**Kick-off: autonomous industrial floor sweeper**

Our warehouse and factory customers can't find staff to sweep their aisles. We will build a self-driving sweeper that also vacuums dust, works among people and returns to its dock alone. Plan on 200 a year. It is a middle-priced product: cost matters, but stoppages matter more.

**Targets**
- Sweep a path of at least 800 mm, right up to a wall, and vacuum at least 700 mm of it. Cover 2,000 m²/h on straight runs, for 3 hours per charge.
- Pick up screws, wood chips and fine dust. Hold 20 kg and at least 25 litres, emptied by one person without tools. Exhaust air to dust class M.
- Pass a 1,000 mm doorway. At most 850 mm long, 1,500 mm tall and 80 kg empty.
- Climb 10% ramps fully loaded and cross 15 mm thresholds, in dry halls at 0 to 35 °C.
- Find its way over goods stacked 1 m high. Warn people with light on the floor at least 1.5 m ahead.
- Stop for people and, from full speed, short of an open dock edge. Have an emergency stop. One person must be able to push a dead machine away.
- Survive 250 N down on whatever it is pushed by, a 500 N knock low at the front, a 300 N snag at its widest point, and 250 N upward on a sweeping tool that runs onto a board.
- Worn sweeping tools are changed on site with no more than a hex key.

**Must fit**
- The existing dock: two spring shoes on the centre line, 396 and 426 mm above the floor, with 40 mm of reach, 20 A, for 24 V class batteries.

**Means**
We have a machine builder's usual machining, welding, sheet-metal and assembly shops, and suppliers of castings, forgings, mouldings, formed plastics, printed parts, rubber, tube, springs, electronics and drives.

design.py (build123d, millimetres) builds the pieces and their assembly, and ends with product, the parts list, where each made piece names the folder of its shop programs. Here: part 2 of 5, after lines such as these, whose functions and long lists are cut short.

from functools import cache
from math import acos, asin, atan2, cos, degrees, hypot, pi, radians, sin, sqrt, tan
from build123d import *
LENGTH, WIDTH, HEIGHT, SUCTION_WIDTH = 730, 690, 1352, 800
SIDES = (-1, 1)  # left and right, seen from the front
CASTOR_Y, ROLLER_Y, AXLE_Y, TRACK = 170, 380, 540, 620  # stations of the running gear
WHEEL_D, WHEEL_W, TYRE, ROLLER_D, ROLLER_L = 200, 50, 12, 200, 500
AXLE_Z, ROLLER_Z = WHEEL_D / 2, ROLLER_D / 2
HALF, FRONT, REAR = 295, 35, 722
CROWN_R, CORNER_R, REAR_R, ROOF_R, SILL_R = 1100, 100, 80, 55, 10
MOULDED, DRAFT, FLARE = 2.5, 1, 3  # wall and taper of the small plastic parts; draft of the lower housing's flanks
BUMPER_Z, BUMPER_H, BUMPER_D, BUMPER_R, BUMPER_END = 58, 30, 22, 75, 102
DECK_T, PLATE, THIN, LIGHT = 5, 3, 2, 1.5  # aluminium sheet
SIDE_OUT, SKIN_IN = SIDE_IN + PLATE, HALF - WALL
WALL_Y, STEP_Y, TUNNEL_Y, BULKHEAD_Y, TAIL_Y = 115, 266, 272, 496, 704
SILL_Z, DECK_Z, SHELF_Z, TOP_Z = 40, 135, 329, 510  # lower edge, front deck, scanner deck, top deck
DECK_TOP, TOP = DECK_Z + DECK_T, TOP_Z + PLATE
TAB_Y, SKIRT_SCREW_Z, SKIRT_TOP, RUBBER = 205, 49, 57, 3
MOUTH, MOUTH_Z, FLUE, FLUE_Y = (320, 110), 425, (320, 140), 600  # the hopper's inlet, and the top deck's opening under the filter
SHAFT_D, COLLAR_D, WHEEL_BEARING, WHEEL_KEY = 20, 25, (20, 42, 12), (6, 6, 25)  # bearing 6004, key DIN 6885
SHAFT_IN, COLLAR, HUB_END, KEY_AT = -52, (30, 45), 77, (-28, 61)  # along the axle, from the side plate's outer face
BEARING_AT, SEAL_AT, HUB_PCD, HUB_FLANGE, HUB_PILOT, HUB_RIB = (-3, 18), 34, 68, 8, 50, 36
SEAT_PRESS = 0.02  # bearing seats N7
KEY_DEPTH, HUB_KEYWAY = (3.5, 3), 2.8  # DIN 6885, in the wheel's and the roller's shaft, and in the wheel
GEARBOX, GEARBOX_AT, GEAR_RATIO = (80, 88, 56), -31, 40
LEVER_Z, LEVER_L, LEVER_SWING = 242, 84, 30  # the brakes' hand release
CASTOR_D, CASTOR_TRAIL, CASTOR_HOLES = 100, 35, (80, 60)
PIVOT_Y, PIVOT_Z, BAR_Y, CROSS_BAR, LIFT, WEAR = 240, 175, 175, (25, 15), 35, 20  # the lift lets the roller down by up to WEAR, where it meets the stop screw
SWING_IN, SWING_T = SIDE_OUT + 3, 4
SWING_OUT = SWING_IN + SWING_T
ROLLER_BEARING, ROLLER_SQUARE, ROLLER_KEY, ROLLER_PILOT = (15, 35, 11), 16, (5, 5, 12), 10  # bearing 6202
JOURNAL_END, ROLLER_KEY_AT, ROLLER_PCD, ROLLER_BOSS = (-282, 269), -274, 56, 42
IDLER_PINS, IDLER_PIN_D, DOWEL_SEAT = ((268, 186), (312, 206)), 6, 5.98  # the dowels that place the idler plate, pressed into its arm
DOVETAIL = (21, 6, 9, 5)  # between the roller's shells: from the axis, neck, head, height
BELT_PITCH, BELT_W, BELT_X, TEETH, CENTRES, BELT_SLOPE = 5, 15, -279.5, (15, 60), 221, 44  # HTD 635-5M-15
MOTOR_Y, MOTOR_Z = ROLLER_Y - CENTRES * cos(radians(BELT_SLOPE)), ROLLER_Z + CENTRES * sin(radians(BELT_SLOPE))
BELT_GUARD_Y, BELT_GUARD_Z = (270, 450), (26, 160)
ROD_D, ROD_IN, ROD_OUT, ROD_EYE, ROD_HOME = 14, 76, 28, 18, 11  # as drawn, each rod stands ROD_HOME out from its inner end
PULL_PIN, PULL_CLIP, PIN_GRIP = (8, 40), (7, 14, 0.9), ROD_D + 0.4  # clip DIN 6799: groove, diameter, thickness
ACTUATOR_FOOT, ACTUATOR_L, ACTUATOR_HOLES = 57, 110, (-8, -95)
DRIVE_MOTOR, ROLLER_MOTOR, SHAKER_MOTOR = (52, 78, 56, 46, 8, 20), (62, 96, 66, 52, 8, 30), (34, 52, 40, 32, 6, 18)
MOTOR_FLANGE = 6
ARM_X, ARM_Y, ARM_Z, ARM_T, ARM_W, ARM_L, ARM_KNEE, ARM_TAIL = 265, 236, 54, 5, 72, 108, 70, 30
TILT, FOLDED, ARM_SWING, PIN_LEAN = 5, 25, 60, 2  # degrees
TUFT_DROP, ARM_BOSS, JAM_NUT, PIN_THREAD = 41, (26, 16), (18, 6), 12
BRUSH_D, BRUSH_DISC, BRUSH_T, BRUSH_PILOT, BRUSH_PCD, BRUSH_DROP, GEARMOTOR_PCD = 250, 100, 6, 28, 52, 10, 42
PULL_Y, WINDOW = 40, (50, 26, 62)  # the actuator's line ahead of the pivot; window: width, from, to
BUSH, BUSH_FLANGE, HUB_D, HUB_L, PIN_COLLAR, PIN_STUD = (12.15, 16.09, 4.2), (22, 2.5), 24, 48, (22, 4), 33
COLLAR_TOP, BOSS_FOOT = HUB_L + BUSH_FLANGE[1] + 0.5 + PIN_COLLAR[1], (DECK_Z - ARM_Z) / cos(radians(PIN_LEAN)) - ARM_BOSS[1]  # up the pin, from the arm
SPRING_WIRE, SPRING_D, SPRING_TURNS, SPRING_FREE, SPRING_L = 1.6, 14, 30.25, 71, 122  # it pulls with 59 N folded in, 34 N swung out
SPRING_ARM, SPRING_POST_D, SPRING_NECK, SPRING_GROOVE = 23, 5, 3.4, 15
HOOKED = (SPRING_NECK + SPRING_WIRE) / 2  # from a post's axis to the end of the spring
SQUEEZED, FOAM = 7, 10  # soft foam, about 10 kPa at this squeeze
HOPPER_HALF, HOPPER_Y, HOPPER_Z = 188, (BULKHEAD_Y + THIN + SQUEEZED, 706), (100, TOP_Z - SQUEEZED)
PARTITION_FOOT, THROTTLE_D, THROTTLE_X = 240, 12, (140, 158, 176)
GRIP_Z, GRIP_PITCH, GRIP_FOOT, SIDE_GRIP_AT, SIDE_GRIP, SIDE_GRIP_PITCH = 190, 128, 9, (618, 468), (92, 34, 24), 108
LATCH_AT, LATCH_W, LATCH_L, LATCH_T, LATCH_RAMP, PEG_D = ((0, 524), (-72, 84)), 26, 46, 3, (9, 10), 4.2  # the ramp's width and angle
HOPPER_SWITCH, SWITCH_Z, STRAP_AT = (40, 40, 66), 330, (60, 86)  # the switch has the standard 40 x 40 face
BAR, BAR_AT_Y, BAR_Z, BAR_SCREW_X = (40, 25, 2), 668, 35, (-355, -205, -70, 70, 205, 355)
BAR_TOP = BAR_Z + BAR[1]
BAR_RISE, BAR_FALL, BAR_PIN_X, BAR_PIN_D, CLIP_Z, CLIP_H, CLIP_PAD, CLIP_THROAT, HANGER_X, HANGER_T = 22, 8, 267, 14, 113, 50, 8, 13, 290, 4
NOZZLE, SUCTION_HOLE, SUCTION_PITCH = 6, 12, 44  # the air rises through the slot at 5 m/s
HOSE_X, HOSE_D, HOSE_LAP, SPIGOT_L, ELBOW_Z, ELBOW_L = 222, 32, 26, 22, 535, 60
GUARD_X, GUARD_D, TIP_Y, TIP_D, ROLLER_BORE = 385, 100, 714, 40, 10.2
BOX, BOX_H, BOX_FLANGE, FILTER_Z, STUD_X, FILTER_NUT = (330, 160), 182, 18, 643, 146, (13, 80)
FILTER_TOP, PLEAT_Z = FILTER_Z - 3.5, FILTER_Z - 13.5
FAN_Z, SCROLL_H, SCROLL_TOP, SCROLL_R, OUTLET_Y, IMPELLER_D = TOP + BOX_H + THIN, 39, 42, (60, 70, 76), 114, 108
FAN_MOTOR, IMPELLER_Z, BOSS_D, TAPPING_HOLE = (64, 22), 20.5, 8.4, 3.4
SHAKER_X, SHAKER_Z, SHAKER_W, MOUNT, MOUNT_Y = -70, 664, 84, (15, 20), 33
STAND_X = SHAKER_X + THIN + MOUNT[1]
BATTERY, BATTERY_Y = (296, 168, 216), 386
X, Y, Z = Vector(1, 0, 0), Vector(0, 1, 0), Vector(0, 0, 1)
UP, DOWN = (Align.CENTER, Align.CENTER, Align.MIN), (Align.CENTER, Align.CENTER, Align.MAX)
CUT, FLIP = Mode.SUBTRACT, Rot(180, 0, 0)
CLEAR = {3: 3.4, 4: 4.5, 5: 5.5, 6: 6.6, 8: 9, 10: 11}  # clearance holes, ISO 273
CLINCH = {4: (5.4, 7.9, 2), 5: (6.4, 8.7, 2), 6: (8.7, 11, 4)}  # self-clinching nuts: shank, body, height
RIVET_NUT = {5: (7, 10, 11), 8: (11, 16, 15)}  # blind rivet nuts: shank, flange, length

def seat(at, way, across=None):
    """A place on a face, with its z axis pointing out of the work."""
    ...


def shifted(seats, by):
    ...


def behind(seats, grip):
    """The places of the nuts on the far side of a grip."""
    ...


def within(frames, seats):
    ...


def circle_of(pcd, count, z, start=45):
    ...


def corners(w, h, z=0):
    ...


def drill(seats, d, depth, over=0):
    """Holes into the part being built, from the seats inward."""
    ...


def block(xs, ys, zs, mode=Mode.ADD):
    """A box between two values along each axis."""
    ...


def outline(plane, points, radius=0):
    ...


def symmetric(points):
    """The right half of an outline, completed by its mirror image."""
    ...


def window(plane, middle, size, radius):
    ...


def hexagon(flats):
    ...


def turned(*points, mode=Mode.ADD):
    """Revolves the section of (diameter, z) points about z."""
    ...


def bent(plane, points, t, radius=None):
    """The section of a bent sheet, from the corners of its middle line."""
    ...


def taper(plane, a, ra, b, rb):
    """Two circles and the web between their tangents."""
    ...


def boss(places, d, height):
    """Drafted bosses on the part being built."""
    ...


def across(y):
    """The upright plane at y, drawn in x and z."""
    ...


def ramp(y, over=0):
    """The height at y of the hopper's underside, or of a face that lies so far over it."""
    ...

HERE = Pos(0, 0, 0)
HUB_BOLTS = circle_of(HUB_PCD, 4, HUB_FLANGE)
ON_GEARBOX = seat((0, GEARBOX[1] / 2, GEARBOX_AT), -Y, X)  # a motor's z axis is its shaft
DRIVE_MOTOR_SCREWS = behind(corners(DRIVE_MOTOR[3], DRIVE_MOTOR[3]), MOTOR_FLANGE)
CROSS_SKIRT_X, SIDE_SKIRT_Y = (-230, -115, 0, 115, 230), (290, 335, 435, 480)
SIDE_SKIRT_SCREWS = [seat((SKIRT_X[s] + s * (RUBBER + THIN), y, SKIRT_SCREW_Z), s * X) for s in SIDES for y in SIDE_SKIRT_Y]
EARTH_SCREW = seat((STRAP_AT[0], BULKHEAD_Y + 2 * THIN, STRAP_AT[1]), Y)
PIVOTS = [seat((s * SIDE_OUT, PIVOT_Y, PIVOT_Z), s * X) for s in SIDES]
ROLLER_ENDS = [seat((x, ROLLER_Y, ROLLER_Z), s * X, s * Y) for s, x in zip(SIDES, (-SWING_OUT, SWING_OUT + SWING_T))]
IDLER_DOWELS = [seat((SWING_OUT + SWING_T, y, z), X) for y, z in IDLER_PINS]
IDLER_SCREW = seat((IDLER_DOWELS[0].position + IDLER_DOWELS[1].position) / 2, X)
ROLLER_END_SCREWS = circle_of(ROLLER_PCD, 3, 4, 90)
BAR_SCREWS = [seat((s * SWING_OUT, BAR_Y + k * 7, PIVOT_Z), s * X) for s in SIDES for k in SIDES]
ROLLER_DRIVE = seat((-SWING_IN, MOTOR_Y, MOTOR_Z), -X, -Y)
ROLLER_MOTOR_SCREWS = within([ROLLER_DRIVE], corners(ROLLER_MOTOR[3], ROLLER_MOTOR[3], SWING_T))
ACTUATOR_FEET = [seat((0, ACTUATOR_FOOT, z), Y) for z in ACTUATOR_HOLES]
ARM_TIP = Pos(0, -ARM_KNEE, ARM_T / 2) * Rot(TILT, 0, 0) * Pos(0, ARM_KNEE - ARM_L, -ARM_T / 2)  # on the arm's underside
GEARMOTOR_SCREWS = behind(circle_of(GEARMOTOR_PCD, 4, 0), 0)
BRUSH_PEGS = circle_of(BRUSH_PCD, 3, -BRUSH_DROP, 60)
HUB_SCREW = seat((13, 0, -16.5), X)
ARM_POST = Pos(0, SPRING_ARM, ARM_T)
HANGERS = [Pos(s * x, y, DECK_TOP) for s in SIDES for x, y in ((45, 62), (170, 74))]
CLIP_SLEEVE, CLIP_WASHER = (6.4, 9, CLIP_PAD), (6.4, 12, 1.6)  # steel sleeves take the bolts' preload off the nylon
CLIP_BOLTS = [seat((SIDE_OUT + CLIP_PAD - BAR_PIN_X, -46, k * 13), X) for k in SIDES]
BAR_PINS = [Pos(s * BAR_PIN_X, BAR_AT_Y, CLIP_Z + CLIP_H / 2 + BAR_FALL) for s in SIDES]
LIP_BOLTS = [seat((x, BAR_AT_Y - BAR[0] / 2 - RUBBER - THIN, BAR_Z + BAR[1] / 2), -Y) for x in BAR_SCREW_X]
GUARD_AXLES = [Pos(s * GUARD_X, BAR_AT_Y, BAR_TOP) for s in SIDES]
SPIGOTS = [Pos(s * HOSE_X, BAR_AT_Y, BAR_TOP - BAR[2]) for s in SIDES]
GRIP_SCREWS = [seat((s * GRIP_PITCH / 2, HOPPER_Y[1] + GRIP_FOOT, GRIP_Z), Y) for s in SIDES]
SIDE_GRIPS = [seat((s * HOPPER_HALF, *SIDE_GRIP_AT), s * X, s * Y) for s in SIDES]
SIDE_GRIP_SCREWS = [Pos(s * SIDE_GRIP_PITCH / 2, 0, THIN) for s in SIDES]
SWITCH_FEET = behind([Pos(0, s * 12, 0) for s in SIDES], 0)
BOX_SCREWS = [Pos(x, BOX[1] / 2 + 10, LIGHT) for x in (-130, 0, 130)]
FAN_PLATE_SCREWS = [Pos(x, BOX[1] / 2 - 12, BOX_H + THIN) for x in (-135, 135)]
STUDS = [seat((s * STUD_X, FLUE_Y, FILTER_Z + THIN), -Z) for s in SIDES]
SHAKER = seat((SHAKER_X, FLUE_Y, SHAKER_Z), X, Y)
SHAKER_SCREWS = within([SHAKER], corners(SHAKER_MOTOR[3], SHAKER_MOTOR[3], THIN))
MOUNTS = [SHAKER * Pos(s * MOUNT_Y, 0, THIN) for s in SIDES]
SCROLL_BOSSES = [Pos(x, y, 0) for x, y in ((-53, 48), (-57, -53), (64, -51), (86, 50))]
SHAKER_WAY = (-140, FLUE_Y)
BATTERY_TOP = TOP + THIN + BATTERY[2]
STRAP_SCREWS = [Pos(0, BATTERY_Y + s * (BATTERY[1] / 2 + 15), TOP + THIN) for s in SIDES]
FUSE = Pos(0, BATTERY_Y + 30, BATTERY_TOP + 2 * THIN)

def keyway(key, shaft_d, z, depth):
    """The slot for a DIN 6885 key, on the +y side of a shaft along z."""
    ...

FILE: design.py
def make_wheel_shaft():
    end = HUB_END - 1
    with BuildPart() as p:
        turned((0, SHAFT_IN), (SHAFT_D - 2, SHAFT_IN), (SHAFT_D - 0.02, SHAFT_IN + 1), (SHAFT_D - 0.02, BEARING_AT[0] - 2), (SHAFT_D + 0.01, BEARING_AT[0] - 1), (SHAFT_D + 0.01, COLLAR[0]), (COLLAR_D - 2, COLLAR[0]),
               (COLLAR_D, COLLAR[0] + 2), (COLLAR_D, COLLAR[1]), (SHAFT_D - 0.02, COLLAR[1]), (SHAFT_D - 0.02, end - 1), (SHAFT_D - 2, end), (0, end))
        for z in KEY_AT:
            extrude(keyway(WHEEL_KEY, SHAFT_D, z, KEY_DEPTH[0]), 4, mode=CUT)
        drill([Pos(0, 0, end), Pos(0, 0, SHAFT_IN) * FLIP], 6, 16)  # M6
    return p.part


def make_bearing_spacer():
    """Stands between the inner rings, so that the shaft's end screw doesn't load the balls."""
    return ring(SHAFT_D + 0.2, COLLAR_D + 1, BEARING_AT[1] - BEARING_AT[0] - WHEEL_BEARING[2])


WHEEL_AT = TRACK / 2 - SIDE_OUT - WHEEL_W / 2
RIM_D, WEB, WHEEL_HUB_D, RIM_BORE, SPOKE_HOLES = WHEEL_D - 2 * TYRE, (56, 62), 44, 166, (106, 6, 40)
RIM_SECTION = [(SHAFT_D + 1, COLLAR[1]), (RIM_BORE, COLLAR[1]), (RIM_BORE, WHEEL_AT), (RIM_D, WHEEL_AT), (RIM_D, WHEEL_AT + WHEEL_W), (RIM_BORE, WHEEL_AT + WHEEL_W), (RIM_BORE, HUB_END),
               (SHAFT_D + 1, HUB_END), (SHAFT_D, HUB_END - 0.5), (SHAFT_D, COLLAR[1] + 0.5)]


def make_wheel_rim():
    a, b = WHEEL_AT, WHEEL_AT + WHEEL_W
    with BuildPart() as p:
        turned(*RIM_SECTION)
        for z0, z1 in ((a, WEB[0]), (WEB[1], b)):
            turned((WHEEL_HUB_D, z0), (RIM_BORE, z0), (RIM_BORE, z1), (WHEEL_HUB_D, z1), mode=CUT)
        drill(circle_of(*SPOKE_HOLES[:2], WEB[1], 0), SPOKE_HOLES[2], WEB[1] - WEB[0])
        block((0, SHAFT_D / 2 + HUB_KEYWAY), (-WHEEL_KEY[0] / 2, WHEEL_KEY[0] / 2), (a, b), CUT)  # keyway DIN 6885
    return p.part


def make_tyre():
    with BuildPart() as p:
        turned((RIM_D, WHEEL_AT), (WHEEL_D, WHEEL_AT), (WHEEL_D, WHEEL_AT + WHEEL_W), (RIM_D, WHEEL_AT + WHEEL_W))
        fillet(p.edges().filter_by(GeomType.CIRCLE).sort_by(SortBy.RADIUS)[-2:], 6)
    return p.part


def make_gearbox():
    w, h, depth = GEARBOX
    with BuildPart() as p:
        extrude(window(Plane.XY.offset(-PLATE), (0, 0), (w, h), 8), -depth)
        drill([Pos(0, 0, -PLATE)], 30.2, depth)
        drill([Pos(0, 0, -PLATE)], 44, 1)
        drill([Pos(0, 0, -PLATE - depth) * FLIP], 32, 6)
        drill([ON_GEARBOX * FLIP], 20, 22.2)
        drill([ON_GEARBOX * FLIP], 14.4, h / 2)
        drill(shifted(HUB_BOLTS, -HUB_FLANGE - PLATE), 6, 12)
        drill(shifted(within([ON_GEARBOX], DRIVE_MOTOR_SCREWS), -MOTOR_FLANGE), 4, 9)
    return p.part


def make_gearbox_output():
    with BuildPart() as p:
        turned((SHAFT_D, SHAFT_IN - 1), (30, SHAFT_IN - 1), (30, BEARING_AT[0] - 1), (26.6, BEARING_AT[0] - 1), (26.6, BEARING_AT[0]), (SHAFT_D, BEARING_AT[0]))
        block((-WHEEL_KEY[0] / 2, WHEEL_KEY[0] / 2), (0, SHAFT_D / 2 + 2.7), (SHAFT_IN - 1, 0), CUT)
    return p.part


def flat_bore(plane, d):
    """A shaft's section with its flat."""
    with BuildSketch(plane) as s:
        Circle(d / 2)
        with Locations((d - d / 12, 0)):
            Rectangle(d, d, mode=CUT)
    return s.sketch


def make_gearbox_input():
    with BuildPart() as p:
        turned((0, 2), (19.6, 2), (19.6, 22), (14, 22), (12, GEARBOX[1] / 2 - 15.2), (0, GEARBOX[1] / 2 - 15.2))
        extrude(flat_bore(Plane.XY, DRIVE_MOTOR[4]), DRIVE_MOTOR[5], mode=CUT)
    return p.part


def make_stator(motor, hole):
    """A motor's case with its winding: the flange's face is at z = 0, the shaft points along +z."""
    d, length, flange, pitch, shaft, _ = motor
    with BuildPart() as p:
        extrude(window(Plane.XY, (0, 0), (flange, flange), 4), -MOTOR_FLANGE)
        turned((0, -MOTOR_FLANGE), (d, -MOTOR_FLANGE), (d, 2 - length), (d - 4, -length), (0, -length))
        drill([Pos(0, 0, -12)], d / 2 + 1, length - 24)
        drill([HERE], shaft + 0.1, length)
        drill(corners(pitch, pitch), hole, MOTOR_FLANGE)
    return p.part


def make_rotor(motor, tail=0, tapped=0):
    d, length, _, _, shaft, out = motor
    with BuildPart() as p:
        turned((0, 2), (shaft, 2), (shaft, -12.2), (d / 2, -12.2), (d / 2, 12.2 - length), (shaft, 12.2 - length), (shaft, -length - tail), (0, -length - tail))
        extrude(flat_bore(Plane.XY.offset(2), shaft), out - 2)
        if tapped:
            drill([Pos(0, 0, out)], tapped, 10)
    return p.part


def make_motor_tail(d, length):
    """The can of a brake or an encoder round the motor's shaft."""
    with BuildPart() as p:
        turned((DRIVE_MOTOR[4] + 0.4, 0), (d, 0), (d, 1.5 - length), (d - 3, -length), (0, -length), (0, -length + 2), (DRIVE_MOTOR[4] + 0.4, -length + 2))
        if length > 25:
            drill([HERE], DRIVE_MOTOR[4] + 0.4, length)
    return p.part


def make_brake_lever():
    """The brake's hand release: swung rearward, its cam lifts the pressure plate and stays there, and a switch in the brake bars driving."""
    with BuildPart() as p:
        Cylinder(DRIVE_MOTOR[0] / 2 + 3, 4)
        block((-5, 5), (0, LEVER_L), (-2, 2))
        extrude(window(Plane.YZ, (LEVER_L - 6, 0), (12, 16), 3), 5, both=True)
        Cylinder(DRIVE_MOTOR[0] / 2 + 0.05, 4, mode=CUT)
    return p.part


def make_castor_plate():
    with BuildPart() as p:
        extrude(window(Plane.XY, (0, 0), (102, 82), 10), -PLATE)
        turned((0, -PLATE), (66, -PLATE), (66, -11), (14, -11), (14, -17.2), (24, -17.2), (24, -20), (0, -20))
        drill(corners(*CASTOR_HOLES), CLEAR[8], PLATE)
    return p.part


def make_castor_fork():
    axle = (CASTOR_TRAIL, CASTOR_D / 2 - DECK_Z)
    with BuildPart() as p:
        turned((14.2, -11.1), (70, -11.1), (72, -21), (66, -24), (26, -24), (26, -17), (14.2, -17))
        for s in SIDES:
            leg = Plane.YZ.offset(s * 19.5)
            extrude(outline(leg, [(-26, -21), (28, -21), (axle[0] + 13, axle[1]), (axle[0] + 6, axle[1] - 13), (axle[0] - 10, axle[1] - 11)]), 1.5, both=True)
        with Locations(seat((0, *axle), X)):
            Cylinder(6, 42)
        with Locations(*(seat((s * 21, *axle), s * X) for s in SIDES)):
            Cylinder(8.5, 5, align=UP)
    return p.part


def make_castor_wheel():
    with BuildPart() as p:
        turned(*symmetric_about_z([(12.1, 17.8), (26, 17.8), (26, 5), (76, 5), (76, 16), (CASTOR_D - 10, 16), (CASTOR_D, 10)]))
    return p.part


def symmetric_about_z(points):
    return [*points, *((d, -z) for d, z in reversed(points))]


def make_plain_roller(d, width):
    """A guard or anti-tip roller, on a 10 mm shoulder screw."""
    with BuildPart() as p:
        turned((ROLLER_BORE + 0.6, 0), (d - 6, 0), (d, 3), (d, width - 3), (d - 6, width), (ROLLER_BORE + 0.6, width), (ROLLER_BORE, width - 0.3), (ROLLER_BORE, 0.3))
    return p.part


def make_guard_roller():
    return make_plain_roller(GUARD_D, 24.6)


def make_anti_tip_roller():
    return make_plain_roller(TIP_D, 19.6)


# ================================================================ main roller and its swing frame
def bearing_seat(end):
    """The holes for a roller's bearing housing, in the plate being built."""
    drill([end], ROLLER_BOSS + 0.2, SWING_T)
    drill(within([end], ROLLER_END_SCREWS), 4, 2 * SWING_T)  # M4


def swing_arm(side):
    """The arm's plate, with the cross bar and the pivot. The left one carries the roller's bearing and motor, the right one the idler plate."""
    face = Plane.YZ.offset(SWING_IN if side > 0 else -SWING_OUT)
    pivot, roller, motor = (PIVOT_Y, PIVOT_Z), (ROLLER_Y, ROLLER_Z), (MOTOR_Y, MOTOR_Z)
    mine = lambda seats: [s for s in seats if s.position.X * side > 0]
    with BuildPart() as p:
        extrude(taper(face, (BAR_Y, PIVOT_Z), 16, pivot, 17), SWING_T, dir=X)
        if side < 0:
            extrude(taper(face, pivot, 17, roller, 34), SWING_T, dir=X)
            extrude(window(face, motor, (76, 76), 10), SWING_T)
            extrude(taper(face, pivot, 15, motor, 24), SWING_T, dir=X)
            extrude(taper(face, motor, 14, roller, 14), SWING_T, dir=X)
            along = (cos(radians(BELT_SLOPE)), -sin(radians(BELT_SLOPE)))
            for at, r in [(ROLLER_DRIVE, 12), *((s, CLEAR[5] / 2) for s in ROLLER_MOTOR_SCREWS)]:  # slots, to tension the belt
                ends = [(at.position.Y + 2 * k * along[0], at.position.Z + 2 * k * along[1]) for k in SIDES]
                extrude(taper(face, ends[0], r, ends[1], r), SWING_T, dir=X, mode=CUT)
            bearing_seat(ROLLER_ENDS[0])
        else:
            extrude(taper(face, pivot, 17, IDLER_PINS[1], 12), SWING_T, dir=X)
            drill(IDLER_DOWELS, DOWEL_SEAT, 2 * SWING_T)
            drill([IDLER_SCREW], 5, 2 * SWING_T)  # M5
        drill(mine(shifted(PIVOTS, SWING_OUT - SIDE_OUT)), 16, SWING_T)
        drill(mine(BAR_SCREWS), CLEAR[5], SWING_T)
    return p.part


def make_idler_plate():
    """Comes off its two dowels with one thumb screw, and takes the right bearing and its hub along."""
    face, middle = Plane.YZ.offset(SWING_OUT), tuple(IDLER_SCREW.position)[1:]
    with BuildPart() as p:
        extrude(taper(face, IDLER_PINS[0], 11, IDLER_PINS[1], 11), SWING_T, dir=X)
        extrude(taper(face, middle, 10, (ROLLER_Y, ROLLER_Z), 34), SWING_T, dir=X)
        bearing_seat(ROLLER_ENDS[1])
        drill(IDLER_DOWELS, IDLER_PIN_D + 0.1, SWING_T)
        drill([IDLER_SCREW], CLEAR[5], SWING_T)
    return p.part


def make_idler_hub():
    """Stays in its bearing, and plugs onto the shaft's pilot."""
    d, end = ROLLER_BEARING[0] + 0.01, JOURNAL_END[1] - ROLLER_L / 2
    shoulder = end - ROLLER_BEARING[2]
    with BuildPart() as p:
        turned((ROLLER_PILOT + 2, 0), (44, 0), (44, 2), (21, 2), (21, shoulder), (d, shoulder), (d, end - 0.5), (d - 1, end), (ROLLER_PILOT, end), (ROLLER_PILOT, 1))
    return p.part


def make_drive_arm():
    return swing_arm(-1)


def make_idler_arm():
    return swing_arm(1)


def make_cross_bar():
    with BuildPart() as p:
        Box(2 * SWING_IN, *CROSS_BAR)
        drill([Pos(0, -BAR_Y, -PIVOT_Z) * s for s in shifted(BAR_SCREWS, -SWING_T)], 5, 16)  # M5
    return p.part


def make_bush():
    bore, d, length = BUSH
    with BuildPart() as p:
        turned((bore + 0.6, -BUSH_FLANGE[1]), (BUSH_FLANGE[0], -BUSH_FLANGE[1]), (BUSH_FLANGE[0], 0), (d, 0), (d, length - 0.5), (d - 0.6, length), (bore, length), (bore, 0.3 - BUSH_FLANGE[1]))
    return p.part


def make_roller_housing():
    bore, width = ROLLER_BEARING[1] - SEAT_PRESS, ROLLER_BEARING[2]
    with BuildPart() as p:
        turned((bore + 1, 2 - width), (ROLLER_BOSS - 1, 2 - width), (ROLLER_BOSS, 2.5 - width), (ROLLER_BOSS, 0), (68, 0), (68, 3.5), (67, 4), (30, 4), (30, 2), (bore, 2), (bore, 2.5 - width))  # seat for a bearing 6202
        drill(ROLLER_END_SCREWS, CLEAR[4], 4)
    return p.part


def make_roller_shaft():
    d, half = ROLLER_BEARING[0], ROLLER_L / 2
    left, right = JOURNAL_END
    with BuildPart() as p:
        Box(ROLLER_SQUARE, ROLLER_SQUARE, ROLLER_L)
        turned((0, half), (ROLLER_PILOT - 0.05, half), (ROLLER_PILOT - 0.05, right - 2), (ROLLER_PILOT - 2, right), (0, right))
        turned((0, -half), (d + 0.01, -half), (d + 0.01, -SWING_OUT - 2), (d - 0.02, -SWING_OUT - 3), (d - 0.02, left + 0.5), (d - 1, left), (0, left))
        extrude(keyway(ROLLER_KEY, d, ROLLER_KEY_AT, KEY_DEPTH[1]), 4, mode=CUT)
        drill([Pos(0, 0, left) * FLIP], 5, 12)  # M5
    return p.part


def make_string_guard():
    with BuildPart() as p:
        turned((15.1, 0), (76, 0), (76, 1.5), (21, 1.5), (21, 4), (15.7, 4), (15.1, 3.7))
    return p.part


def make_roller_shell():
    """Half of the brush: a core that lies on the square shaft, and four rows of tufts set in a V whose ends lead, so that it gathers to the middle.
    A dovetail locks the halves together; each in turn slides out through the door, ahead of the wheel."""
    at, neck, head, high = DOVETAIL
    with BuildPart() as tuft:
        loft([outline(Plane.YZ.offset(r), [(a * w, b * h) for a, b in ((-1, -1), (1, -1), (1, 1), (-1, 1))]) for r, w, h in ((30, 3, 5), (ROLLER_D / 2 - 0.15, 5, 9.5))])
    with BuildPart() as p:
        Cylinder(35, ROLLER_L)
        block((-40, 40), (-40, 0), (-ROLLER_L, ROLLER_L), CUT)
        Box(ROLLER_SQUARE + 0.2, ROLLER_SQUARE + 0.2, ROLLER_L, mode=CUT)
        with Locations(*(Rot(0, 0, middle - abs(z) / 14) * Pos(0, 0, z) for middle in (31, 76, 121, 166) for z in range(-240, 241, 20))):
            add(tuft.part)
        for s, play, mode in ((1, 0, Mode.ADD), (-1, 0.2, CUT)):
            tail = symmetric([((neck + play) / 2, 0), ((head + play) / 2, -s * (high + play))])
            extrude(outline(Plane.XY, [(s * at + u, v) for u, v in tail]), ROLLER_L / 2, both=True, mode=mode)
    return p.part


def pulley_d(teeth):
    return teeth * BELT_PITCH / pi - 1.14  # HTD 5M


def toothed_rim(teeth):
    with BuildSketch() as s:
        Circle(pulley_d(teeth) / 2)
        with PolarLocations(pulley_d(teeth) / 2 - 0.5, teeth):
            Circle(1.6, mode=CUT)
    return s.sketch


def make_roller_pulley():
    d, half = ROLLER_BEARING[0], BELT_W / 2 + 1
    with BuildPart() as p:
        extrude(toothed_rim(TEETH[1]), half, both=True)
        drill([Pos(0, 0, half)], pulley_d(TEETH[1]) - 14, half - (BELT_X - JOURNAL_END[0] + 1))
        with Locations((0, 0, BELT_X + SWING_OUT + 2)):
            Cylinder(10.5, half, align=UP)
        drill([Pos(0, 0, half)], d, 30)
        block((-ROLLER_KEY[0] / 2, ROLLER_KEY[0] / 2), (0, d / 2 + 2.3), (-20, half), CUT)
    return p.part


def make_motor_pulley():
    half = BELT_W / 2 + 1
    with BuildPart() as p:
        extrude(toothed_rim(TEETH[0]), half, both=True)
        turned((0, half), (28, half), (28, half + 1), (0, half + 1))
        turned((0, -half), (28, -half), (28, -half - 1), (20, -half - 1), (20, -half - 7), (0, -half - 7))
        drill([Pos(0, 0, half + 1)], ROLLER_MOTOR[4], 30)
        drill([seat((10, 0, -half - 4), X)], 4, 8)  # M4
    return p.part


def make_belt():
    # The teeth lie in the pulleys' gaps and are left off
    face = Plane.YZ.offset(BELT_X)
    small, large = (pulley_d(n) / 2 for n in TEETH)
    with BuildPart() as p:
        extrude(taper(face, (MOTOR_Y, MOTOR_Z), small + 1.7, (ROLLER_Y, ROLLER_Z), large + 1.7), BELT_W / 2, both=True)
        extrude(taper(face, (MOTOR_Y, MOTOR_Z), small, (ROLLER_Y, ROLLER_Z), large), BELT_W, both=True, mode=CUT)
    return p.part


def make_actuator():
    """Foot-mounted screw actuator: the rod leaves along +z, the feet lie at +y."""
    with BuildPart() as p:
        Cylinder(13, ACTUATOR_L, align=DOWN)
        with Locations((0, 34, -24)):
            Cylinder(17, 60, align=DOWN)
        for z, length in ((0, 16), (30 - ACTUATOR_L, 30)):
            extrude(window(Plane.XY.offset(z), (0, ACTUATOR_FOOT / 2 - 8), (38, ACTUATOR_FOOT + 16), 6), -length)
        drill([HERE], ROD_D + 0.1, ROD_IN + ROD_HOME)
        drill(ACTUATOR_FEET, 5, 12)
    return p.part


def make_actuator_rod():
    with BuildPart() as p:
        Cylinder(ROD_D / 2, ROD_IN + ROD_OUT, align=UP)
        fillet(p.edges().sort_by(Axis.Z)[-1], ROD_D / 2 - 0.5)
        drill([seat((0, ROD_D / 2, ROD_IN + ROD_EYE), Y)], PULL_PIN[0] + 0.05, ROD_D)
    return p.part


def make_pull_pin():
    """A clevis pin with a groove for its clip; z = 0 is under its head."""
    (d, length), groove, end = PULL_PIN, PULL_CLIP[0], PIN_GRIP + PULL_CLIP[2] + 0.05
    with BuildPart() as p:
        turned((0, 3), (d + 6, 3), (d + 6, 0), (d, 0), (d, -PIN_GRIP), (groove, -PIN_GRIP), (groove, -end), (d, -end), (d, 1 - length), (d - 1, -length), (0, -length))
    return p.part


def make_belt_guard():
    """A trough under the belt, closed by the left cover; its flange clamps the left skirt."""
    inner, outer, floor = -SIDE_OUT - RUBBER - THIN / 2, LIGHT - SKIN_IN, BELT_GUARD_Z[0] + THIN / 2
    (front, rear), walls = BELT_GUARD_Y, Plane.YZ.offset(inner - 5)
    with BuildPart() as p:
        extrude(bent(across(front + 6), [(inner, SKIRT_TOP), (inner, floor), (outer, floor)], THIN), rear - front - 12, dir=Y)
        block((inner - THIN / 2, inner + THIN / 2), (front + 6, BULKHEAD_Y - 1), (SKIRT_SCREW_Z - 8, SKIRT_TOP))
        extrude(bent(walls, [(front - 10, DECK_Z - 3), (front + 1, DECK_Z - 3), (front + 1, floor), (front + 20, floor)], THIN), inner - 5 - outer, dir=-X)
        extrude(bent(walls, [(rear - 20, floor), (rear - 1, floor), (rear - 1, BELT_GUARD_Z[1])], THIN), inner - 5 + (TRACK - WHEEL_W) / 2 - 3, dir=-X)
        extrude(window(Plane.YZ.offset(inner), (ROLLER_Y - 11, SKIRT_TOP), (56, 28), 12), THIN, both=True, mode=CUT)  # the arm dips in here as the roller wears
        drill(SIDE_SKIRT_SCREWS[:4], CLEAR[4], THIN)
    return p.part


# ================================================================ side brushes, about the arm's pivot
def make_side_arm():
    reach = ARM_L - ARM_KNEE + 30
    with BuildPart() as p:
        extrude(bent(Plane.YZ, [(ARM_TAIL, ARM_T / 2), (-ARM_KNEE, ARM_T / 2), (-ARM_KNEE - reach * cos(radians(TILT)), ARM_T / 2 - reach * sin(radians(TILT)))], ARM_T, 2 * ARM_T), ARM_W / 2, both=True)
        fillet(p.edges().filter_by(lambda e: abs(e.length - ARM_T) < 0.01).sort_by(Axis.Y)[:2], ARM_W / 2 - 2)
        for s in SIDES:
            extrude(outline(Plane.XY, [(s * ARM_W / 2, -26), (s * ARM_W, -26), (s * ARM_W, ARM_TAIL), (s * 7, ARM_TAIL)]), ARM_T, dir=Z, mode=CUT)
        extrude(window(Plane.XY, (0, -(WINDOW[1] + WINDOW[2]) / 2), (WINDOW[0], WINDOW[2] - WINDOW[1]), 3), ARM_T, mode=CUT)
        drill([Pos(0, 0, ARM_T)], 20.2, ARM_T)
        drill([ARM_POST], 5, ARM_T)  # M5
        drill([ARM_TIP * FLIP], 26.2, ARM_T)
        drill(within([ARM_TIP], GEARMOTOR_SCREWS), CLEAR[4], ARM_T)
    return p.part


def make_arm_hub():
    with BuildPart() as p:
        turned((16, 0), (19.4, 0), (20, 0.3), (20, ARM_T), (HUB_D, ARM_T), (HUB_D, HUB_L - 0.5), (HUB_D - 1, HUB_L), (16.6, HUB_L), (16, HUB_L - 0.3))
    return p.part


def make_arm_boss():
    """Welded under the front deck; its top is cut to the pin's lean."""
    d, length = ARM_BOSS
    with BuildPart() as p:
        Cylinder(d / 2, length + 2, align=UP)
        split(bisect_by=Plane((0, 0, length), z_dir=Z.rotate(Axis.Y, -PIN_LEAN)), keep=Keep.BOTTOM)
        drill([FLIP], PIN_THREAD, length + 2)  # M12
    return p.part


def make_arm_pin():
    """z = 0 is the top of its hexagon."""
    end = -BUSH_FLANGE[1] - COLLAR_TOP
    with BuildPart() as p:
        turned((0, end), (11, end), (12, end + 0.5), (12, 0), (0, 0))
        turned((0, 0), (PIN_THREAD, 0), (PIN_THREAD, PIN_STUD - 1.2), (PIN_THREAD - 2.4, PIN_STUD), (0, PIN_STUD))  # M12
        extrude(hexagon(PIN_COLLAR[0]), -PIN_COLLAR[1])
        drill([Pos(0, 0, end) * FLIP], 6, 17)  # M6
    return p.part


def make_arm_spring():
    # A tension spring from the arm's tail to the tunnel. Its crossed hooks lie in the posts' grooves; it is drawn as a tube with slots for the posts
    with BuildPart() as p:
        add(ring(SPRING_D - 2 * SPRING_WIRE, SPRING_D, SPRING_L))
        with Locations(HERE, seat((0, 0, SPRING_L), -Z, Y)):
            Box(SPRING_POST_D, SPRING_D, HOOKED + SPRING_POST_D / 2 + 0.25, align=UP, mode=CUT)
    return p.part


def make_spring_post():
    d, groove = SPRING_POST_D, SPRING_GROOVE
    with BuildPart() as p:
        turned((0, -ARM_T), (4, -ARM_T), (d, 0.5 - ARM_T), (d, groove - 1), (SPRING_NECK, groove - 1), (SPRING_NECK, groove + 1), (d, groove + 1), (d, groove + 4), (0, groove + 4))
        extrude(hexagon(8), 3)
    return p.part


def make_gearmotor():
    with BuildPart() as p:
        turned((12.1, -3), (26, -3), (26, 0), (52, 0), (52, 34), (56, 34), (56, 60), (52, 62), (0, 62), (0, 30), (30.4, 30), (30.4, 9.8), (12.1, 9.8))
        drill(GEARMOTOR_SCREWS, 4, 9)
    return p.part


def make_gearmotor_shaft():
    with BuildPart() as p:
        turned((0, -6), (12, -6), (12, 10), (30, 10), (30, 29.8), (0, 29.8))
        extrude(flat_bore(Plane.XY.offset(-6), 12), -20)
    return p.part


def make_brush_hub():
    top = 5 - BRUSH_DROP + 1
    with BuildPart() as p:
        turned((12.6, top), (65, top), (66, top - 0.5), (66, -BRUSH_DROP), (BRUSH_PILOT, -BRUSH_DROP), (BRUSH_PILOT, -21.5), (BRUSH_PILOT - 1, -22), (12, -22), (12, top - 0.3))
        drill(behind(BRUSH_PEGS, 0), 6, 6)
        drill([HUB_SCREW], 5, 8, 1)  # M5
    return p.part


def make_side_brush():
    """A disc with a cone of tufts, drawn unbent. Three pegs drive it, and three hooks snap over the hub's rim, so that it pulls off by hand."""
    top, rim = -BRUSH_DROP, 6 - BRUSH_DROP
    with BuildPart() as tuft:
        loft([outline(Plane.YZ.offset(r), [(-w, z), (w, z), (w, z + h), (-w, z + h)]) for r, w, z, h in ((BRUSH_DISC / 2 - 8, 2.8, top - 11, 8), (BRUSH_D / 2 - 0.3, 8.6, -TUFT_DROP, 5))])
    with BuildPart() as hook:
        revolve(outline(Plane.XZ, [(33.1, top), (34.7, top), (34.7, rim + 2.4), (33.4, rim + 2.4), (32.3, rim + 0.5), (32.3, rim), (32.6, rim), (33.1, rim - 0.5)]), Axis.Z, 16)
    with BuildPart() as p:
        turned((BRUSH_PILOT + 0.2, top), (BRUSH_DISC - 14, top), (BRUSH_DISC, top - 3), (BRUSH_DISC, top - 12), (70, top - 12), (66, top - BRUSH_T), (BRUSH_PILOT + 0.2, top - BRUSH_T))
        with PolarLocations(0, 36):
            add(tuft.part)
        with PolarLocations(0, 3):
            add(hook.part)
        with Locations(*BRUSH_PEGS):
            Cone(2.95, 2.7, 5, align=UP)
    return p.part


def make_buffer():
    with BuildPart() as p:
        turned((0, -30), (16, -30), (20, -28), (20, 0), (5, 0), (5, -12), (0, -12))
    return p.part


# ================================================================ skirts, bumper and suction bar
def make_strip(length, holes, width=16, t=THIN):
    """A flat clamp strip or rubber blade, with its line of screws along x and its top edge 8 above them. A blade has slots, to set it to the floor."""
    with BuildPart() as p:
        extrude(window(Plane.XY, (0, SKIRT_TOP - SKIRT_SCREW_Z - width / 2), (length, width), 2), t)
        with BuildSketch():
            with Locations([(x, 0) for x in holes]):
                if t == RUBBER:
                    SlotCenterToCenter(4, CLEAR[4], rotation=90)
                else:
                    Circle(CLEAR[4] / 2)
        extrude(amount=t, mode=CUT)
    return p.part


SIDE_SKIRT_MIDDLE = (SIDE_SKIRT_Y[0] + SIDE_SKIRT_Y[-1]) / 2
SIDE_SKIRT = (BULKHEAD_Y - TUNNEL_Y - 2, [y - SIDE_SKIRT_MIDDLE for y in SIDE_SKIRT_Y])

CROSS_SKIRT, LIP = (ROLLER_L, CROSS_SKIRT_X), (SUCTION_WIDTH, BAR_SCREW_X)


def make_cross_strip():
    return make_strip(*CROSS_SKIRT)


def make_side_strip():
    return make_strip(*SIDE_SKIRT)


def make_lip_strip():
    return make_strip(*LIP)


def make_rear_skirt():
    return make_strip(*CROSS_SKIRT, SKIRT_TOP - 1, RUBBER)


def make_side_skirt():
    return make_strip(*SIDE_SKIRT, SKIRT_TOP - 1, RUBBER)


def make_front_flap():
    # Slit, so that litter passes under it
    with BuildPart() as p:
        add(make_strip(*CROSS_SKIRT, SKIRT_TOP - 10, RUBBER))
        with Locations((0, 10 - SKIRT_SCREW_Z, 0)):
            with GridLocations(50, 0, 9, 1):
                Box(3, 48, RUBBER, align=UP, mode=CUT)
    return p.part


def make_suction_lip():
    # Notches let the air in along the floor
    drop = BAR_Z + BAR[1] / 2 - 1
    with BuildPart() as p:
        add(make_strip(*LIP, drop + 8, RUBBER))
        with Locations((0, -drop, 0)):
            with GridLocations(90, 0, 9, 1):
                Box(12, 10, RUBBER, align=UP, mode=CUT)
    return p.part


def bumper_line(out):
    """The bumper's face in plan, set back by -out: it follows the crown and turns in at each end."""
    r, corner, crown = BUMPER_R + out, WIDTH / 2 - BUMPER_R, CROWN_R + FRONT
    angle = asin(corner / (crown - BUMPER_R))
    y = crown - (crown - BUMPER_R) * cos(angle)
    turn = [(s * (corner + r * sin(angle)), y - r * cos(angle)) for s in SIDES]
    with BuildSketch(Plane.XY.offset(BUMPER_Z)) as s:
        with BuildLine():
            ThreePointArc(turn[0], (0, -out), turn[1])
            RadiusArc(turn[1], (corner + r, y), -r)
            Polyline((corner + r, y), (corner + r, 200), (-corner - r, 200), (-corner - r, y))
            RadiusArc((-corner - r, y), turn[0], -r)
        make_face()
    return s.sketch


def make_bumper_plate():
    with BuildPart() as p:
        extrude(bumper_line(10 - BUMPER_D), 2, both=True)
        extrude(outline(Plane.XY.offset(BUMPER_Z), symmetric([(110, 76), (160, 90), (240, 86), (290, 86), (320, BUMPER_END - 2), (WIDTH, BUMPER_END - 2), (WIDTH, 250)])), 3, both=True, mode=CUT)
        drill(shifted(HANGERS, BUMPER_Z + 2 - DECK_TOP), CLEAR[8], 4)
    return p.part


def make_bumper_edge():
    with BuildPart() as p:
        extrude(bumper_line(0), BUMPER_H / 2, both=True)
        extrude(bumper_line(-BUMPER_D), BUMPER_H, both=True, mode=CUT)
        extrude(bumper_line(10 - BUMPER_D), 2, both=True, mode=CUT)
        block((-WIDTH, WIDTH), (BUMPER_END, 300), (0, 100), CUT)
        fillet([e for e in p.edges().filter_by(GeomType.CIRCLE) if round(e.radius) in (BUMPER_R, CROWN_R + FRONT)], 9)
    return p.part


def make_bumper_hanger():
    length = DECK_Z - BUMPER_Z - 2
    with BuildPart() as p:
        turned((0, 0), (17, 0), (18, -0.5), (18, 0.5 - length), (17, -length), (0, -length))
        drill([HERE, Pos(0, 0, -length) * FLIP], 8, 18)  # M8
    return p.part


def make_suction_bar():
    w, h, wall = BAR
    with BuildPart() as p:
        with BuildSketch(Plane.YZ):
            with Locations((BAR_AT_Y, BAR_Z + h / 2)):
                Rectangle(w, h)
                Rectangle(w - 2 * wall, h - 2 * wall, mode=CUT)
        extrude(amount=SUCTION_WIDTH / 2, both=True)
        drill([seat((x, BAR_AT_Y, BAR_Z), -Z) for x in range(-374, 375, SUCTION_PITCH)], SUCTION_HOLE, wall)
        drill([Pos(pin.position.X, BAR_AT_Y, BAR_TOP) for pin in BAR_PINS], BAR_PIN_D + 0.2, h)
        drill(shifted(SPIGOTS, wall), HOSE_D + 0.2, wall)
        drill(GUARD_AXLES, RIVET_NUT[8][0], wall)
        drill(LIP_BOLTS, CLEAR[4], 2 * w)
    return p.part


def make_bar_hanger():
    """Welded on the bar; it reaches over the rear lip and down to a roller, which carries the bar and, at the end of its rise, keeps the robot from rearing."""
    front, leg, top = BAR_AT_Y - BAR[0] / 2 + 2, BAR_AT_Y + BAR[0] / 2 + 9, BAR_TOP + 18
    with BuildPart() as p:
        with BuildSketch(Plane.YZ):
            Polygon((front, BAR_TOP), (leg, BAR_TOP), (TIP_Y - 12, 8), (TIP_Y + 12, 8), (TIP_Y + 8, top), (front + 12, top), align=None)
            fillet([v for v in vertices() if v.Y != BAR_TOP], 8)
        extrude(amount=HANGER_T / 2, both=True)
        drill([seat((HANGER_T / 2, TIP_Y, TIP_D / 2), X)], 8.2, HANGER_T)
    return p.part


BAR_PIN_L = BAR_PINS[0].position.Z - BAR_Z


def make_bar_pin():
    """Welded through both walls of the bar."""
    with BuildPart() as p:
        Cylinder(BAR_PIN_D / 2, BAR_PIN_L, align=DOWN)
        drill([HERE], 6, 19)  # M6
    return p.part


def make_bar_clip():
    """A fork about a pin of the suction bar, open to the rear; its outer jaw is a spring, 6 thick and 28 long."""
    back, r, throat = SIDE_OUT - BAR_PIN_X, BAR_PIN_D / 2 + 0.2, CLIP_THROAT / 2
    with BuildPart() as p:
        with BuildSketch():
            Polygon((back, -56), (back + CLIP_PAD, -56), (back + CLIP_PAD, -38), (r + 6, -34), (r + 6, 14), (back, 14), align=None)
            Circle(r, mode=CUT)
            Polygon(*symmetric([(throat, 0), (throat, 6), (throat + 2.5, 14)]), align=None, mode=CUT)
            with Locations((r - 1.6, -14)):
                SlotOverall(28, 3, rotation=90, mode=CUT)
        extrude(amount=CLIP_H / 2, both=True)
        drill(CLIP_BOLTS, CLIP_SLEEVE[1] + 0.3, CLIP_PAD)
    return p.part


LINER = (SUCTION_WIDTH - 2 * FOAM, (BAR[0] - NOZZLE) / 2, BAR_Z - 5)


def make_nozzle_liner():
    """Two of these narrow the room between the lips to a slot."""
    with BuildPart() as p:
        Box(*LINER)
    return p.part


def make_earth_strap():
    """Trails on the floor, from a bare spot on the bulkhead."""
    y, z = BULKHEAD_Y + 1.5 * THIN, STRAP_AT[1]
    with BuildPart() as p:
        extrude(bent(Plane.YZ.offset(STRAP_AT[0]), [(y, z + 10), (y, z - 12), (y + 55, THIN / 2), (y + 80, THIN / 2)], THIN, 10), 10, both=True)
        drill([EARTH_SCREW], CLEAR[5], THIN)
    return p.part


def make_bar_plug():
    w, h, wall = BAR
    with BuildPart() as p:
        extrude(window(Plane.XY, (0, 0), (w, h), 2), 3)
        Box(w - 2 * wall + 0.08, h - 2 * wall + 0.08, 7, align=DOWN)  # its soft ribs are drawn pressed flat
    return p.part


def make_end_seal():
    """Shuts the room between the lips at each end of the bar."""
    with BuildPart() as p:
        Box(BAR[0], BAR_Z - 1, FOAM, align=DOWN)
    return p.part


def make_hose_spigot():
    return ring(HOSE_D - 2 * THIN, HOSE_D, SPIGOT_L)


def make_elbow_leg():
    """Two of these are welded into the elbow that takes a hose into the filter box."""
    with BuildPart() as p:
        add(ring(HOSE_D - 2 * THIN, HOSE_D, ELBOW_L + HOSE_D))
        split(bisect_by=Plane((0, 0, ELBOW_L), z_dir=(-1, 0, 1)), keep=Keep.BOTTOM)
    return p.part


def make_hose():
    """It flexes as the bar floats; its lower end is only pushed on, and pulls off with a bar that is knocked off."""
    start, end = (FLUE_Y, ELBOW_Z - ELBOW_L + HOSE_LAP), (BAR_AT_Y, BAR_TOP + 2)
    with BuildPart() as p:
        with BuildLine(Plane.YZ) as path:
            FilletPolyline(start, (FLUE_Y, 400), (BAR_AT_Y, 220), end, radius=150)
        with BuildSketch(Plane((0, *start))):
            Circle(HOSE_D / 2 + 2.5)
            Circle(HOSE_D / 2 - 0.4, mode=CUT)  # stretched over its spigots
        sweep(path=path.line)
    return p.part


def make_hose_clip():
    with BuildPart() as p:
        turned((HOSE_D + 5, 0), (HOSE_D + 6.4, 0), (HOSE_D + 6.4, 9), (HOSE_D + 5, 9))
        block((-HOSE_D / 2 - 9, -HOSE_D / 2 - 3), (-8, 8), (0, 9))
    return p.part


# ================================================================ hopper, filter and fan
def mouth_outline(y, more=0):
    return window(across(y), (0, MOUTH_Z), (MOUTH[0] + 2 * more, MOUTH[1] + 2 * more), 15 + more)


def flue_outline(z, more=0):
    return window(Plane.XY.offset(z), (0, FLUE_Y), (FLUE[0] + 2 * more, FLUE[1] + 2 * more), 10 + more)


def make_hopper():
    """Top, front and floor; the back and the partition are welded into it."""
    (front, rear), top, mid = HOPPER_Y, HOPPER_Z[1], LIGHT / 2
    with BuildPart() as p:
        extrude(bent(Plane.YZ, [(rear, top - mid), (front + mid, top - mid), (front + mid, ramp(front + mid, mid)), (rear - 0.1, ramp(rear - 0.1, mid))], LIGHT), HOPPER_HALF, both=True)
        extrude(mouth_outline(front), LIGHT, dir=Y, mode=CUT)
        extrude(flue_outline(top), -LIGHT, mode=CUT)
    return p.part


def make_hopper_back():
    front, rear, top, x = HOPPER_Y[0] + LIGHT, HOPPER_Y[1], HOPPER_Z[1] - LIGHT, HOPPER_HALF - LIGHT / 2
    foot = ramp(rear - 4, LIGHT)
    with BuildPart() as p:
        extrude(bent(Plane.XY.offset(foot), symmetric([(x, front), (x, rear - LIGHT / 2)]), LIGHT), top - foot, dir=Z)
        edge = [(front, top - 1), (front + 1, top), (rear + 1, top), (rear + 1, foot), (rear - 4, foot), (front + 1, ramp(front + 1, LIGHT)), (front, ramp(front, LIGHT) + 1)]
        extrude(outline(Plane.YZ, edge), HOPPER_HALF + 1, both=True, mode=Mode.INTERSECT)
        for grip in SIDE_GRIPS:
            extrude(window(Plane(grip), (0, 0), [side + 0.4 for side in SIDE_GRIP[:2]], 8.2), -LIGHT, mode=CUT)
        drill(within(SIDE_GRIPS, SIDE_GRIP_SCREWS), CLINCH[4][0], THIN + LIGHT)
        drill(GRIP_SCREWS, CLINCH[6][0], GRIP_FOOT + LIGHT)
    return p.part


PARTITION_TOP = Vector(0, FLUE_Y - FLUE[1] / 2, HOPPER_Z[1] - LIGHT)
PARTITION_RUN = Vector(0, HOPPER_Y[1] - LIGHT, PARTITION_FOOT) - PARTITION_TOP
PARTITION = seat(PARTITION_TOP, X.cross(PARTITION_RUN), X)


def make_hopper_partition():
    """y runs down its slope."""
    with BuildPart() as p:
        extrude(window(Plane.XY, (0, PARTITION_RUN.length / 2), (2 * (HOPPER_HALF - LIGHT), PARTITION_RUN.length), 3), -LIGHT)
        drill([Pos(s * x, 24, 0) for s in SIDES for x in THROTTLE_X], THROTTLE_D, LIGHT)
    return p.part


def make_side_grip():
    """A recessed grip, one for each hand, over the full hopper's centre of mass."""
    w, h, depth = SIDE_GRIP
    with BuildPart() as p:
        extrude(window(Plane.XY, (0, 0), (SIDE_GRIP_PITCH + 14, h + 12), 8), THIN)
        extrude(window(Plane.XY, (0, 0), (w, h), 8), -depth)
        extrude(window(Plane.XY.offset(THIN), (0, 0), (w - 5, h - 5), 6), -depth, mode=CUT)
        drill(SIDE_GRIP_SCREWS, CLEAR[4], THIN)
    return p.part


def make_hopper_switch():
    """Senses the hopper's aluminium side within 20 of home; without it the drives stay dead."""
    w, depth, h = HOPPER_SWITCH
    with BuildPart() as p:
        extrude(window(Plane.XY, (0, 0), (w, h), 3), depth)
        drill(SWITCH_FEET, 4, 8)
    return p.part


def make_mouth_gasket():
    with BuildPart() as p:
        extrude(mouth_outline(BULKHEAD_Y + THIN, 10), FOAM, dir=Y)
        extrude(mouth_outline(BULKHEAD_Y + THIN), FOAM, dir=Y, mode=CUT)
    return p.part


def make_flue_gasket():
    with BuildPart() as p:
        extrude(flue_outline(TOP_Z, 12), -FOAM)
        extrude(flue_outline(TOP_Z), -FOAM, mode=CUT)
    return p.part


def make_hopper_grip():
    """Low on the back, so that a pull doesn't tip the hopper in its bay."""
    feet = [Pos(s * GRIP_PITCH / 2, 0, GRIP_FOOT) for s in SIDES]
    with BuildPart() as p:
        extrude(window(Plane.XZ, (0, 0), (GRIP_PITCH + 18, 60), 8), 9, both=True)
        extrude(window(Plane.XZ, (0, 0), (GRIP_PITCH - 18, 46), 8), 9, both=True, mode=CUT)
        split(bisect_by=Plane.XY)
        drill(feet, CLEAR[6], GRIP_FOOT)
        drill(feet, 11, 0, 30)
    return p.part


def latch_blank():
    with BuildPart() as p:
        extrude(bent(Plane.YZ, [(19, LATCH_T / 2), (-LATCH_L, LATCH_T / 2), (-LATCH_L, 20)], LATCH_T), LATCH_W / 2, both=True)
        fillet(p.edges().filter_by(Axis.Z).group_by(Axis.Y)[-1], 3)
        fillet(p.edges().filter_by(Axis.Y).group_by(Axis.Z)[-1], 4)
        drill([Pos(0, 0, LATCH_T)], 6.3, LATCH_T)
    return p.part


def make_latch():
    """A quarter-turn catch; the ramp on its leading edge draws the hopper onto its gaskets."""
    w, angle = LATCH_RAMP
    with BuildPart() as p:
        add(latch_blank())
        extrude(outline(Plane.XZ, [(-LATCH_W / 2, 0), (w - LATCH_W / 2, 0), (-LATCH_W / 2, w * tan(radians(angle)))]), 2 * LATCH_L, both=True, mode=CUT)
    return p.part


def make_filter_box_half():
    # Its corners are welded shut and its flanges bedded on sealant; neither is drawn
    x, y, mid = BOX[0] / 2, BOX[1] / 2, LIGHT / 2
    with BuildPart() as p:
        extrude(bent(Plane.YZ, [(y + BOX_FLANGE, mid), (y - mid, mid), (y - mid, BOX_H - mid), (y - 20, BOX_H - mid)], LIGHT), x - 2 * LIGHT, both=True)
        extrude(bent(Plane.XY.offset(2 * LIGHT), [(mid - x, 0), (mid - x, y - mid), (x - mid, y - mid), (x - mid, 0)], LIGHT), BOX_H - 4 * LIGHT, dir=Z)
        for s in SIDES:
            block((s * x, s * (x - LIGHT)), (0, y - 3 * LIGHT), (0, BOX_H))
        drill(BOX_SCREWS, CLEAR[4], LIGHT)
        drill(FAN_PLATE_SCREWS, CLINCH[4][0], THIN + LIGHT)
        drill([seat((x, 0, ELBOW_Z - TOP), X)], HOSE_D + 0.2, 2 * x)
    return p.part


def make_filter_plate():
    with BuildPart() as p:
        extrude(window(Plane.XY.offset(FILTER_Z), (0, FLUE_Y), (BOX[0] - 2 * LIGHT, BOX[1] - 2 * LIGHT), 3), THIN)
        for a, b in ((-124, STAND_X), (STAND_X + 26, 124)):
            extrude(window(Plane.XY.offset(FILTER_Z), ((a + b) / 2, FLUE_Y), (b - a, 104), 10), THIN, mode=CUT)
        drill(STUDS, 5, 1, THIN)
    return p.part


def make_filter():
    """A cassette, closed all round: its ends turn the hoses' jets down into the hopper, and air reaches the pleats only from below."""
    # 1.5 m2 of polyester; every other pleat is drawn
    top, pleats = FILTER_TOP, [(-124 + 4 * k, 0 if k % 2 == 0 else -104) for k in range(63)]
    with BuildPart() as p:
        extrude(window(Plane.XY.offset(top), (0, FLUE_Y), (FLUE[0] - 4, FLUE[1] - 4), 10), -8)
        block((-128, 128), (FLUE_Y - 62, FLUE_Y + 62), (top - 8, top - 14))
        block((-124, 124), (FLUE_Y - 58, FLUE_Y + 58), (top, top - 14), CUT)
        extrude(outline(across(FLUE_Y), [(x, top - 10 + z) for x, z in pleats] + [(124.5, top - 10), (124.5, top - 14)] + [(x, top - 24 + z) for x, z in pleats[-2:0:-1]] + [(-124.5, top - 14), (-124.5, top - 10)]), 59, both=True)
        for s in SIDES:
            block((-128, 128), (FLUE_Y + s * 58, FLUE_Y + s * 62), (top - 14, TOP_Z - 3))
            block((s * 124, s * 128), (FLUE_Y - 62, FLUE_Y + 62), (top - 14, TOP_Z - 3))
        with Locations(*shifted(STUDS, THIN)):
            Cylinder(7, FILTER_Z - top, align=UP)  # stops that set the gasket's squeeze
        drill(STUDS, 6, 1, 20)
    return p.part


def make_filter_gasket():
    with BuildPart() as p:
        extrude(window(Plane.XY.offset(FILTER_TOP), (0, FLUE_Y), (272, 134), 8), 5)
        extrude(window(Plane.XY.offset(FILTER_TOP), (0, FLUE_Y), (250, 116), 3), 5, mode=CUT)
    return p.part


def make_filter_nut():
    """Long enough to be turned by hand from the hopper's bay."""
    with BuildPart() as p:
        extrude(hexagon(FILTER_NUT[0]), FILTER_NUT[1])
        drill([FLIP], 5, 15)  # M5
    return p.part


def make_shaker_bracket():
    """Carries the motor on two rubber mounts; its foot lies on the tips of the pleats and beats them."""
    x, foot = SHAKER_X + THIN / 2, PLEAT_Z + THIN / 2
    with BuildPart() as p:
        extrude(bent(across(FLUE_Y), [(x, SHAKER_Z), (x, foot), (-SHAKER_X, foot)], THIN), 15, both=True)
        extrude(window(Plane(SHAKER), (0, 0), (SHAKER_W, SHAKER_MOTOR[2] + 4), 8), THIN)
        drill(SHAKER_SCREWS, CLEAR[3], THIN)
        drill(MOUNTS, CLEAR[4], THIN)
        drill([SHAKER * Pos(0, 0, THIN)], 12, THIN)
    return p.part


def make_shaker_stand():
    x, foot = STAND_X + THIN / 2, FILTER_Z + 1.5 * THIN
    with BuildPart() as p:
        extrude(bent(across(FLUE_Y), [(x, SHAKER_Z + 10), (x, foot), (x + 22, foot)], THIN), SHAKER_W / 2, both=True)
        drill(shifted(MOUNTS, MOUNT[1] + THIN), CLEAR[4], THIN)
    return p.part


MOUNT_THREADS = [FLIP, Pos(0, 0, MOUNT[1])]


def make_rubber_mount():
    with BuildPart() as p:
        Cylinder(MOUNT[0] / 2, MOUNT[1], align=UP)
        drill(MOUNT_THREADS, 4, 6)
    return p.part


ECCENTRIC = (24, 12, 6)  # diameter, length, throw


def make_eccentric():
    d, length, throw = ECCENTRIC
    with BuildPart() as p:
        with Locations((throw, 0, 0)):
            Cylinder(d / 2, length, align=UP)
        drill([Pos(0, 0, length)], SHAKER_MOTOR[4], length)
        drill([seat((throw + d / 2, 0, length / 2), X)], 4, throw + d / 2 - 1)  # M4
    return p.part


def make_fan_plate():
    x, y = BOX[0] / 2, BOX[1] / 2
    with BuildPart() as p:
        extrude(outline(Plane.XY, [(-x, -y), (x, -y), (x, y), (90, y), (90, OUTLET_Y), (0, OUTLET_Y), (0, y), (-x, y)], 3), -THIN)
        drill([HERE], 62, THIN)
        drill(within([Rot(0, 0, a) * Pos(0, 0, -BOX_H - THIN) for a in (0, 180)], FAN_PLATE_SCREWS) + SCROLL_BOSSES, CLEAR[4], THIN)
        drill([Pos(SHAKER_WAY[0], 0, 0)], 12, THIN)
    return p.part


def scroll_outline(out):
    """A spiral that opens into an outlet of the area of a 60 mm duct."""
    a, b, c = (r + out for r in SCROLL_R)
    tongue, end = 8 - out, OUTLET_Y + 3 - out
    with BuildSketch() as s:
        with BuildLine():
            ThreePointArc((0, a), (-(a + b) / 2, (a - b) / 2), (0, -b))
            RadiusArc((0, -b), (c, c - b), -c)
            Polyline((c, c - b), (c, end), (tongue, end), (tongue, a), (0, a))
        make_face()
    return s.sketch


def make_fan_scroll():
    """The case of the bought blower, with its flat motor on top."""
    d, high = FAN_MOTOR
    with BuildPart() as p:
        extrude(scroll_outline(SCROLL_TOP - SCROLL_H), SCROLL_TOP, dir=Z, taper=DRAFT)
        boss(SCROLL_BOSSES, BOSS_D, 14)
        for at in SCROLL_BOSSES:
            extrude(window(Plane(at.position, x_dir=-at.position, z_dir=Z), (6, 0), (12, 2.2), 0.5), 11, taper=DRAFT)  # rib to the wall
        turned((0, SCROLL_TOP), (d, SCROLL_TOP), (d, SCROLL_TOP + high - 2), (d - 4, SCROLL_TOP + high), (0, SCROLL_TOP + high))
        extrude(scroll_outline(0), SCROLL_H, dir=Z, taper=DRAFT, mode=CUT)
        drill([Pos(0, 0, SCROLL_H) * FLIP], 13.1, high - 2)
        for x in range(16, 70, 10):
            extrude(window(Plane.XY.offset(SCROLL_H), (x + 1, OUTLET_Y - 5), (2.4, 7), 1), 1 - SCROLL_H, taper=0.6)  # vanes keep fingers out
        drill(behind(SCROLL_BOSSES, 0), 4, 9)
    return p.part


def make_impeller():
    """The blower's rotor: an open wheel with nine blades, curved backward."""
    tip, end, back = IMPELLER_D / 2 - 1.5, SCROLL_H + FAN_MOTOR[1] - 2.2, IMPELLER_Z + MOULDED
    sections = []
    for z, width in ((1.5, 1.4), (IMPELLER_Z, 2.2)):
        with BuildSketch(Plane.XY.offset(z)) as section:
            with BuildLine() as line:
                RadiusArc((29, 0), (tip * cos(radians(50)), -tip * sin(radians(50))), 42)
            SlotArc(line.edges()[0], width)
        sections.append(section.sketch)
    with BuildPart() as blade:
        loft(sections)
    with BuildPart() as p:
        turned((0, IMPELLER_Z), (IMPELLER_D, IMPELLER_Z), (IMPELLER_D, back), (13, back), (13, end), (0, end))
        with PolarLocations(0, 9):
            add(blade.part)
    return p.part


# ================================================================ battery, upper frame and electronics box
def make_battery():
    w, depth, h = BATTERY
    with BuildPart() as p:
        Box(w, depth, h, align=UP)
        fillet(p.edges().filter_by(Axis.Z), 10)
        chamfer(p.faces().sort_by(Axis.Z)[-1].edges(), 3)
        with Locations((-100, 30, h), (100, 30, h)):
            Cylinder(9, 12, align=UP)  # terminals, M8
        with Locations((100, -10, h)):
            Cylinder(7, 8, align=UP)  # CAN socket, M12
    return p.part


STRAP_W, STRAP_Y = 50, BATTERY[1] / 2 + 1.5
STRAP_LINE = symmetric([(-STRAP_Y - 22, 1), (-STRAP_Y, 1), (-STRAP_Y, BATTERY_TOP - TOP + THIN + 1)])


def make_battery_strap():
    with BuildPart() as p:
        extrude(bent(Plane.YZ, STRAP_LINE, THIN), STRAP_W / 2, both=True)
        to_strap = Pos(0, -BATTERY_Y, -TOP)
        drill(within([to_strap], STRAP_SCREWS), CLEAR[6], THIN)
        drill(within([to_strap * FUSE], [Pos(0, s * 18, 0) for s in SIDES]), CLINCH[4][0], THIN)
    return p.part


def make_strap_pad():
    with BuildPart() as p:
        extrude(window(Plane.XY, (0, -40), (46, 70), 3), -RUBBER)
    return p.part


def make_fuse_holder():
    with BuildPart() as p:
        extrude(window(Plane.XY, (0, 0), (30, 48), 4), 9)
        extrude(window(Plane.XY, (0, 0), (76, 22), 4), 22)
        drill([Pos(0, s * 18, 9) for s in SIDES], CLEAR[4], 9)
    return p.part
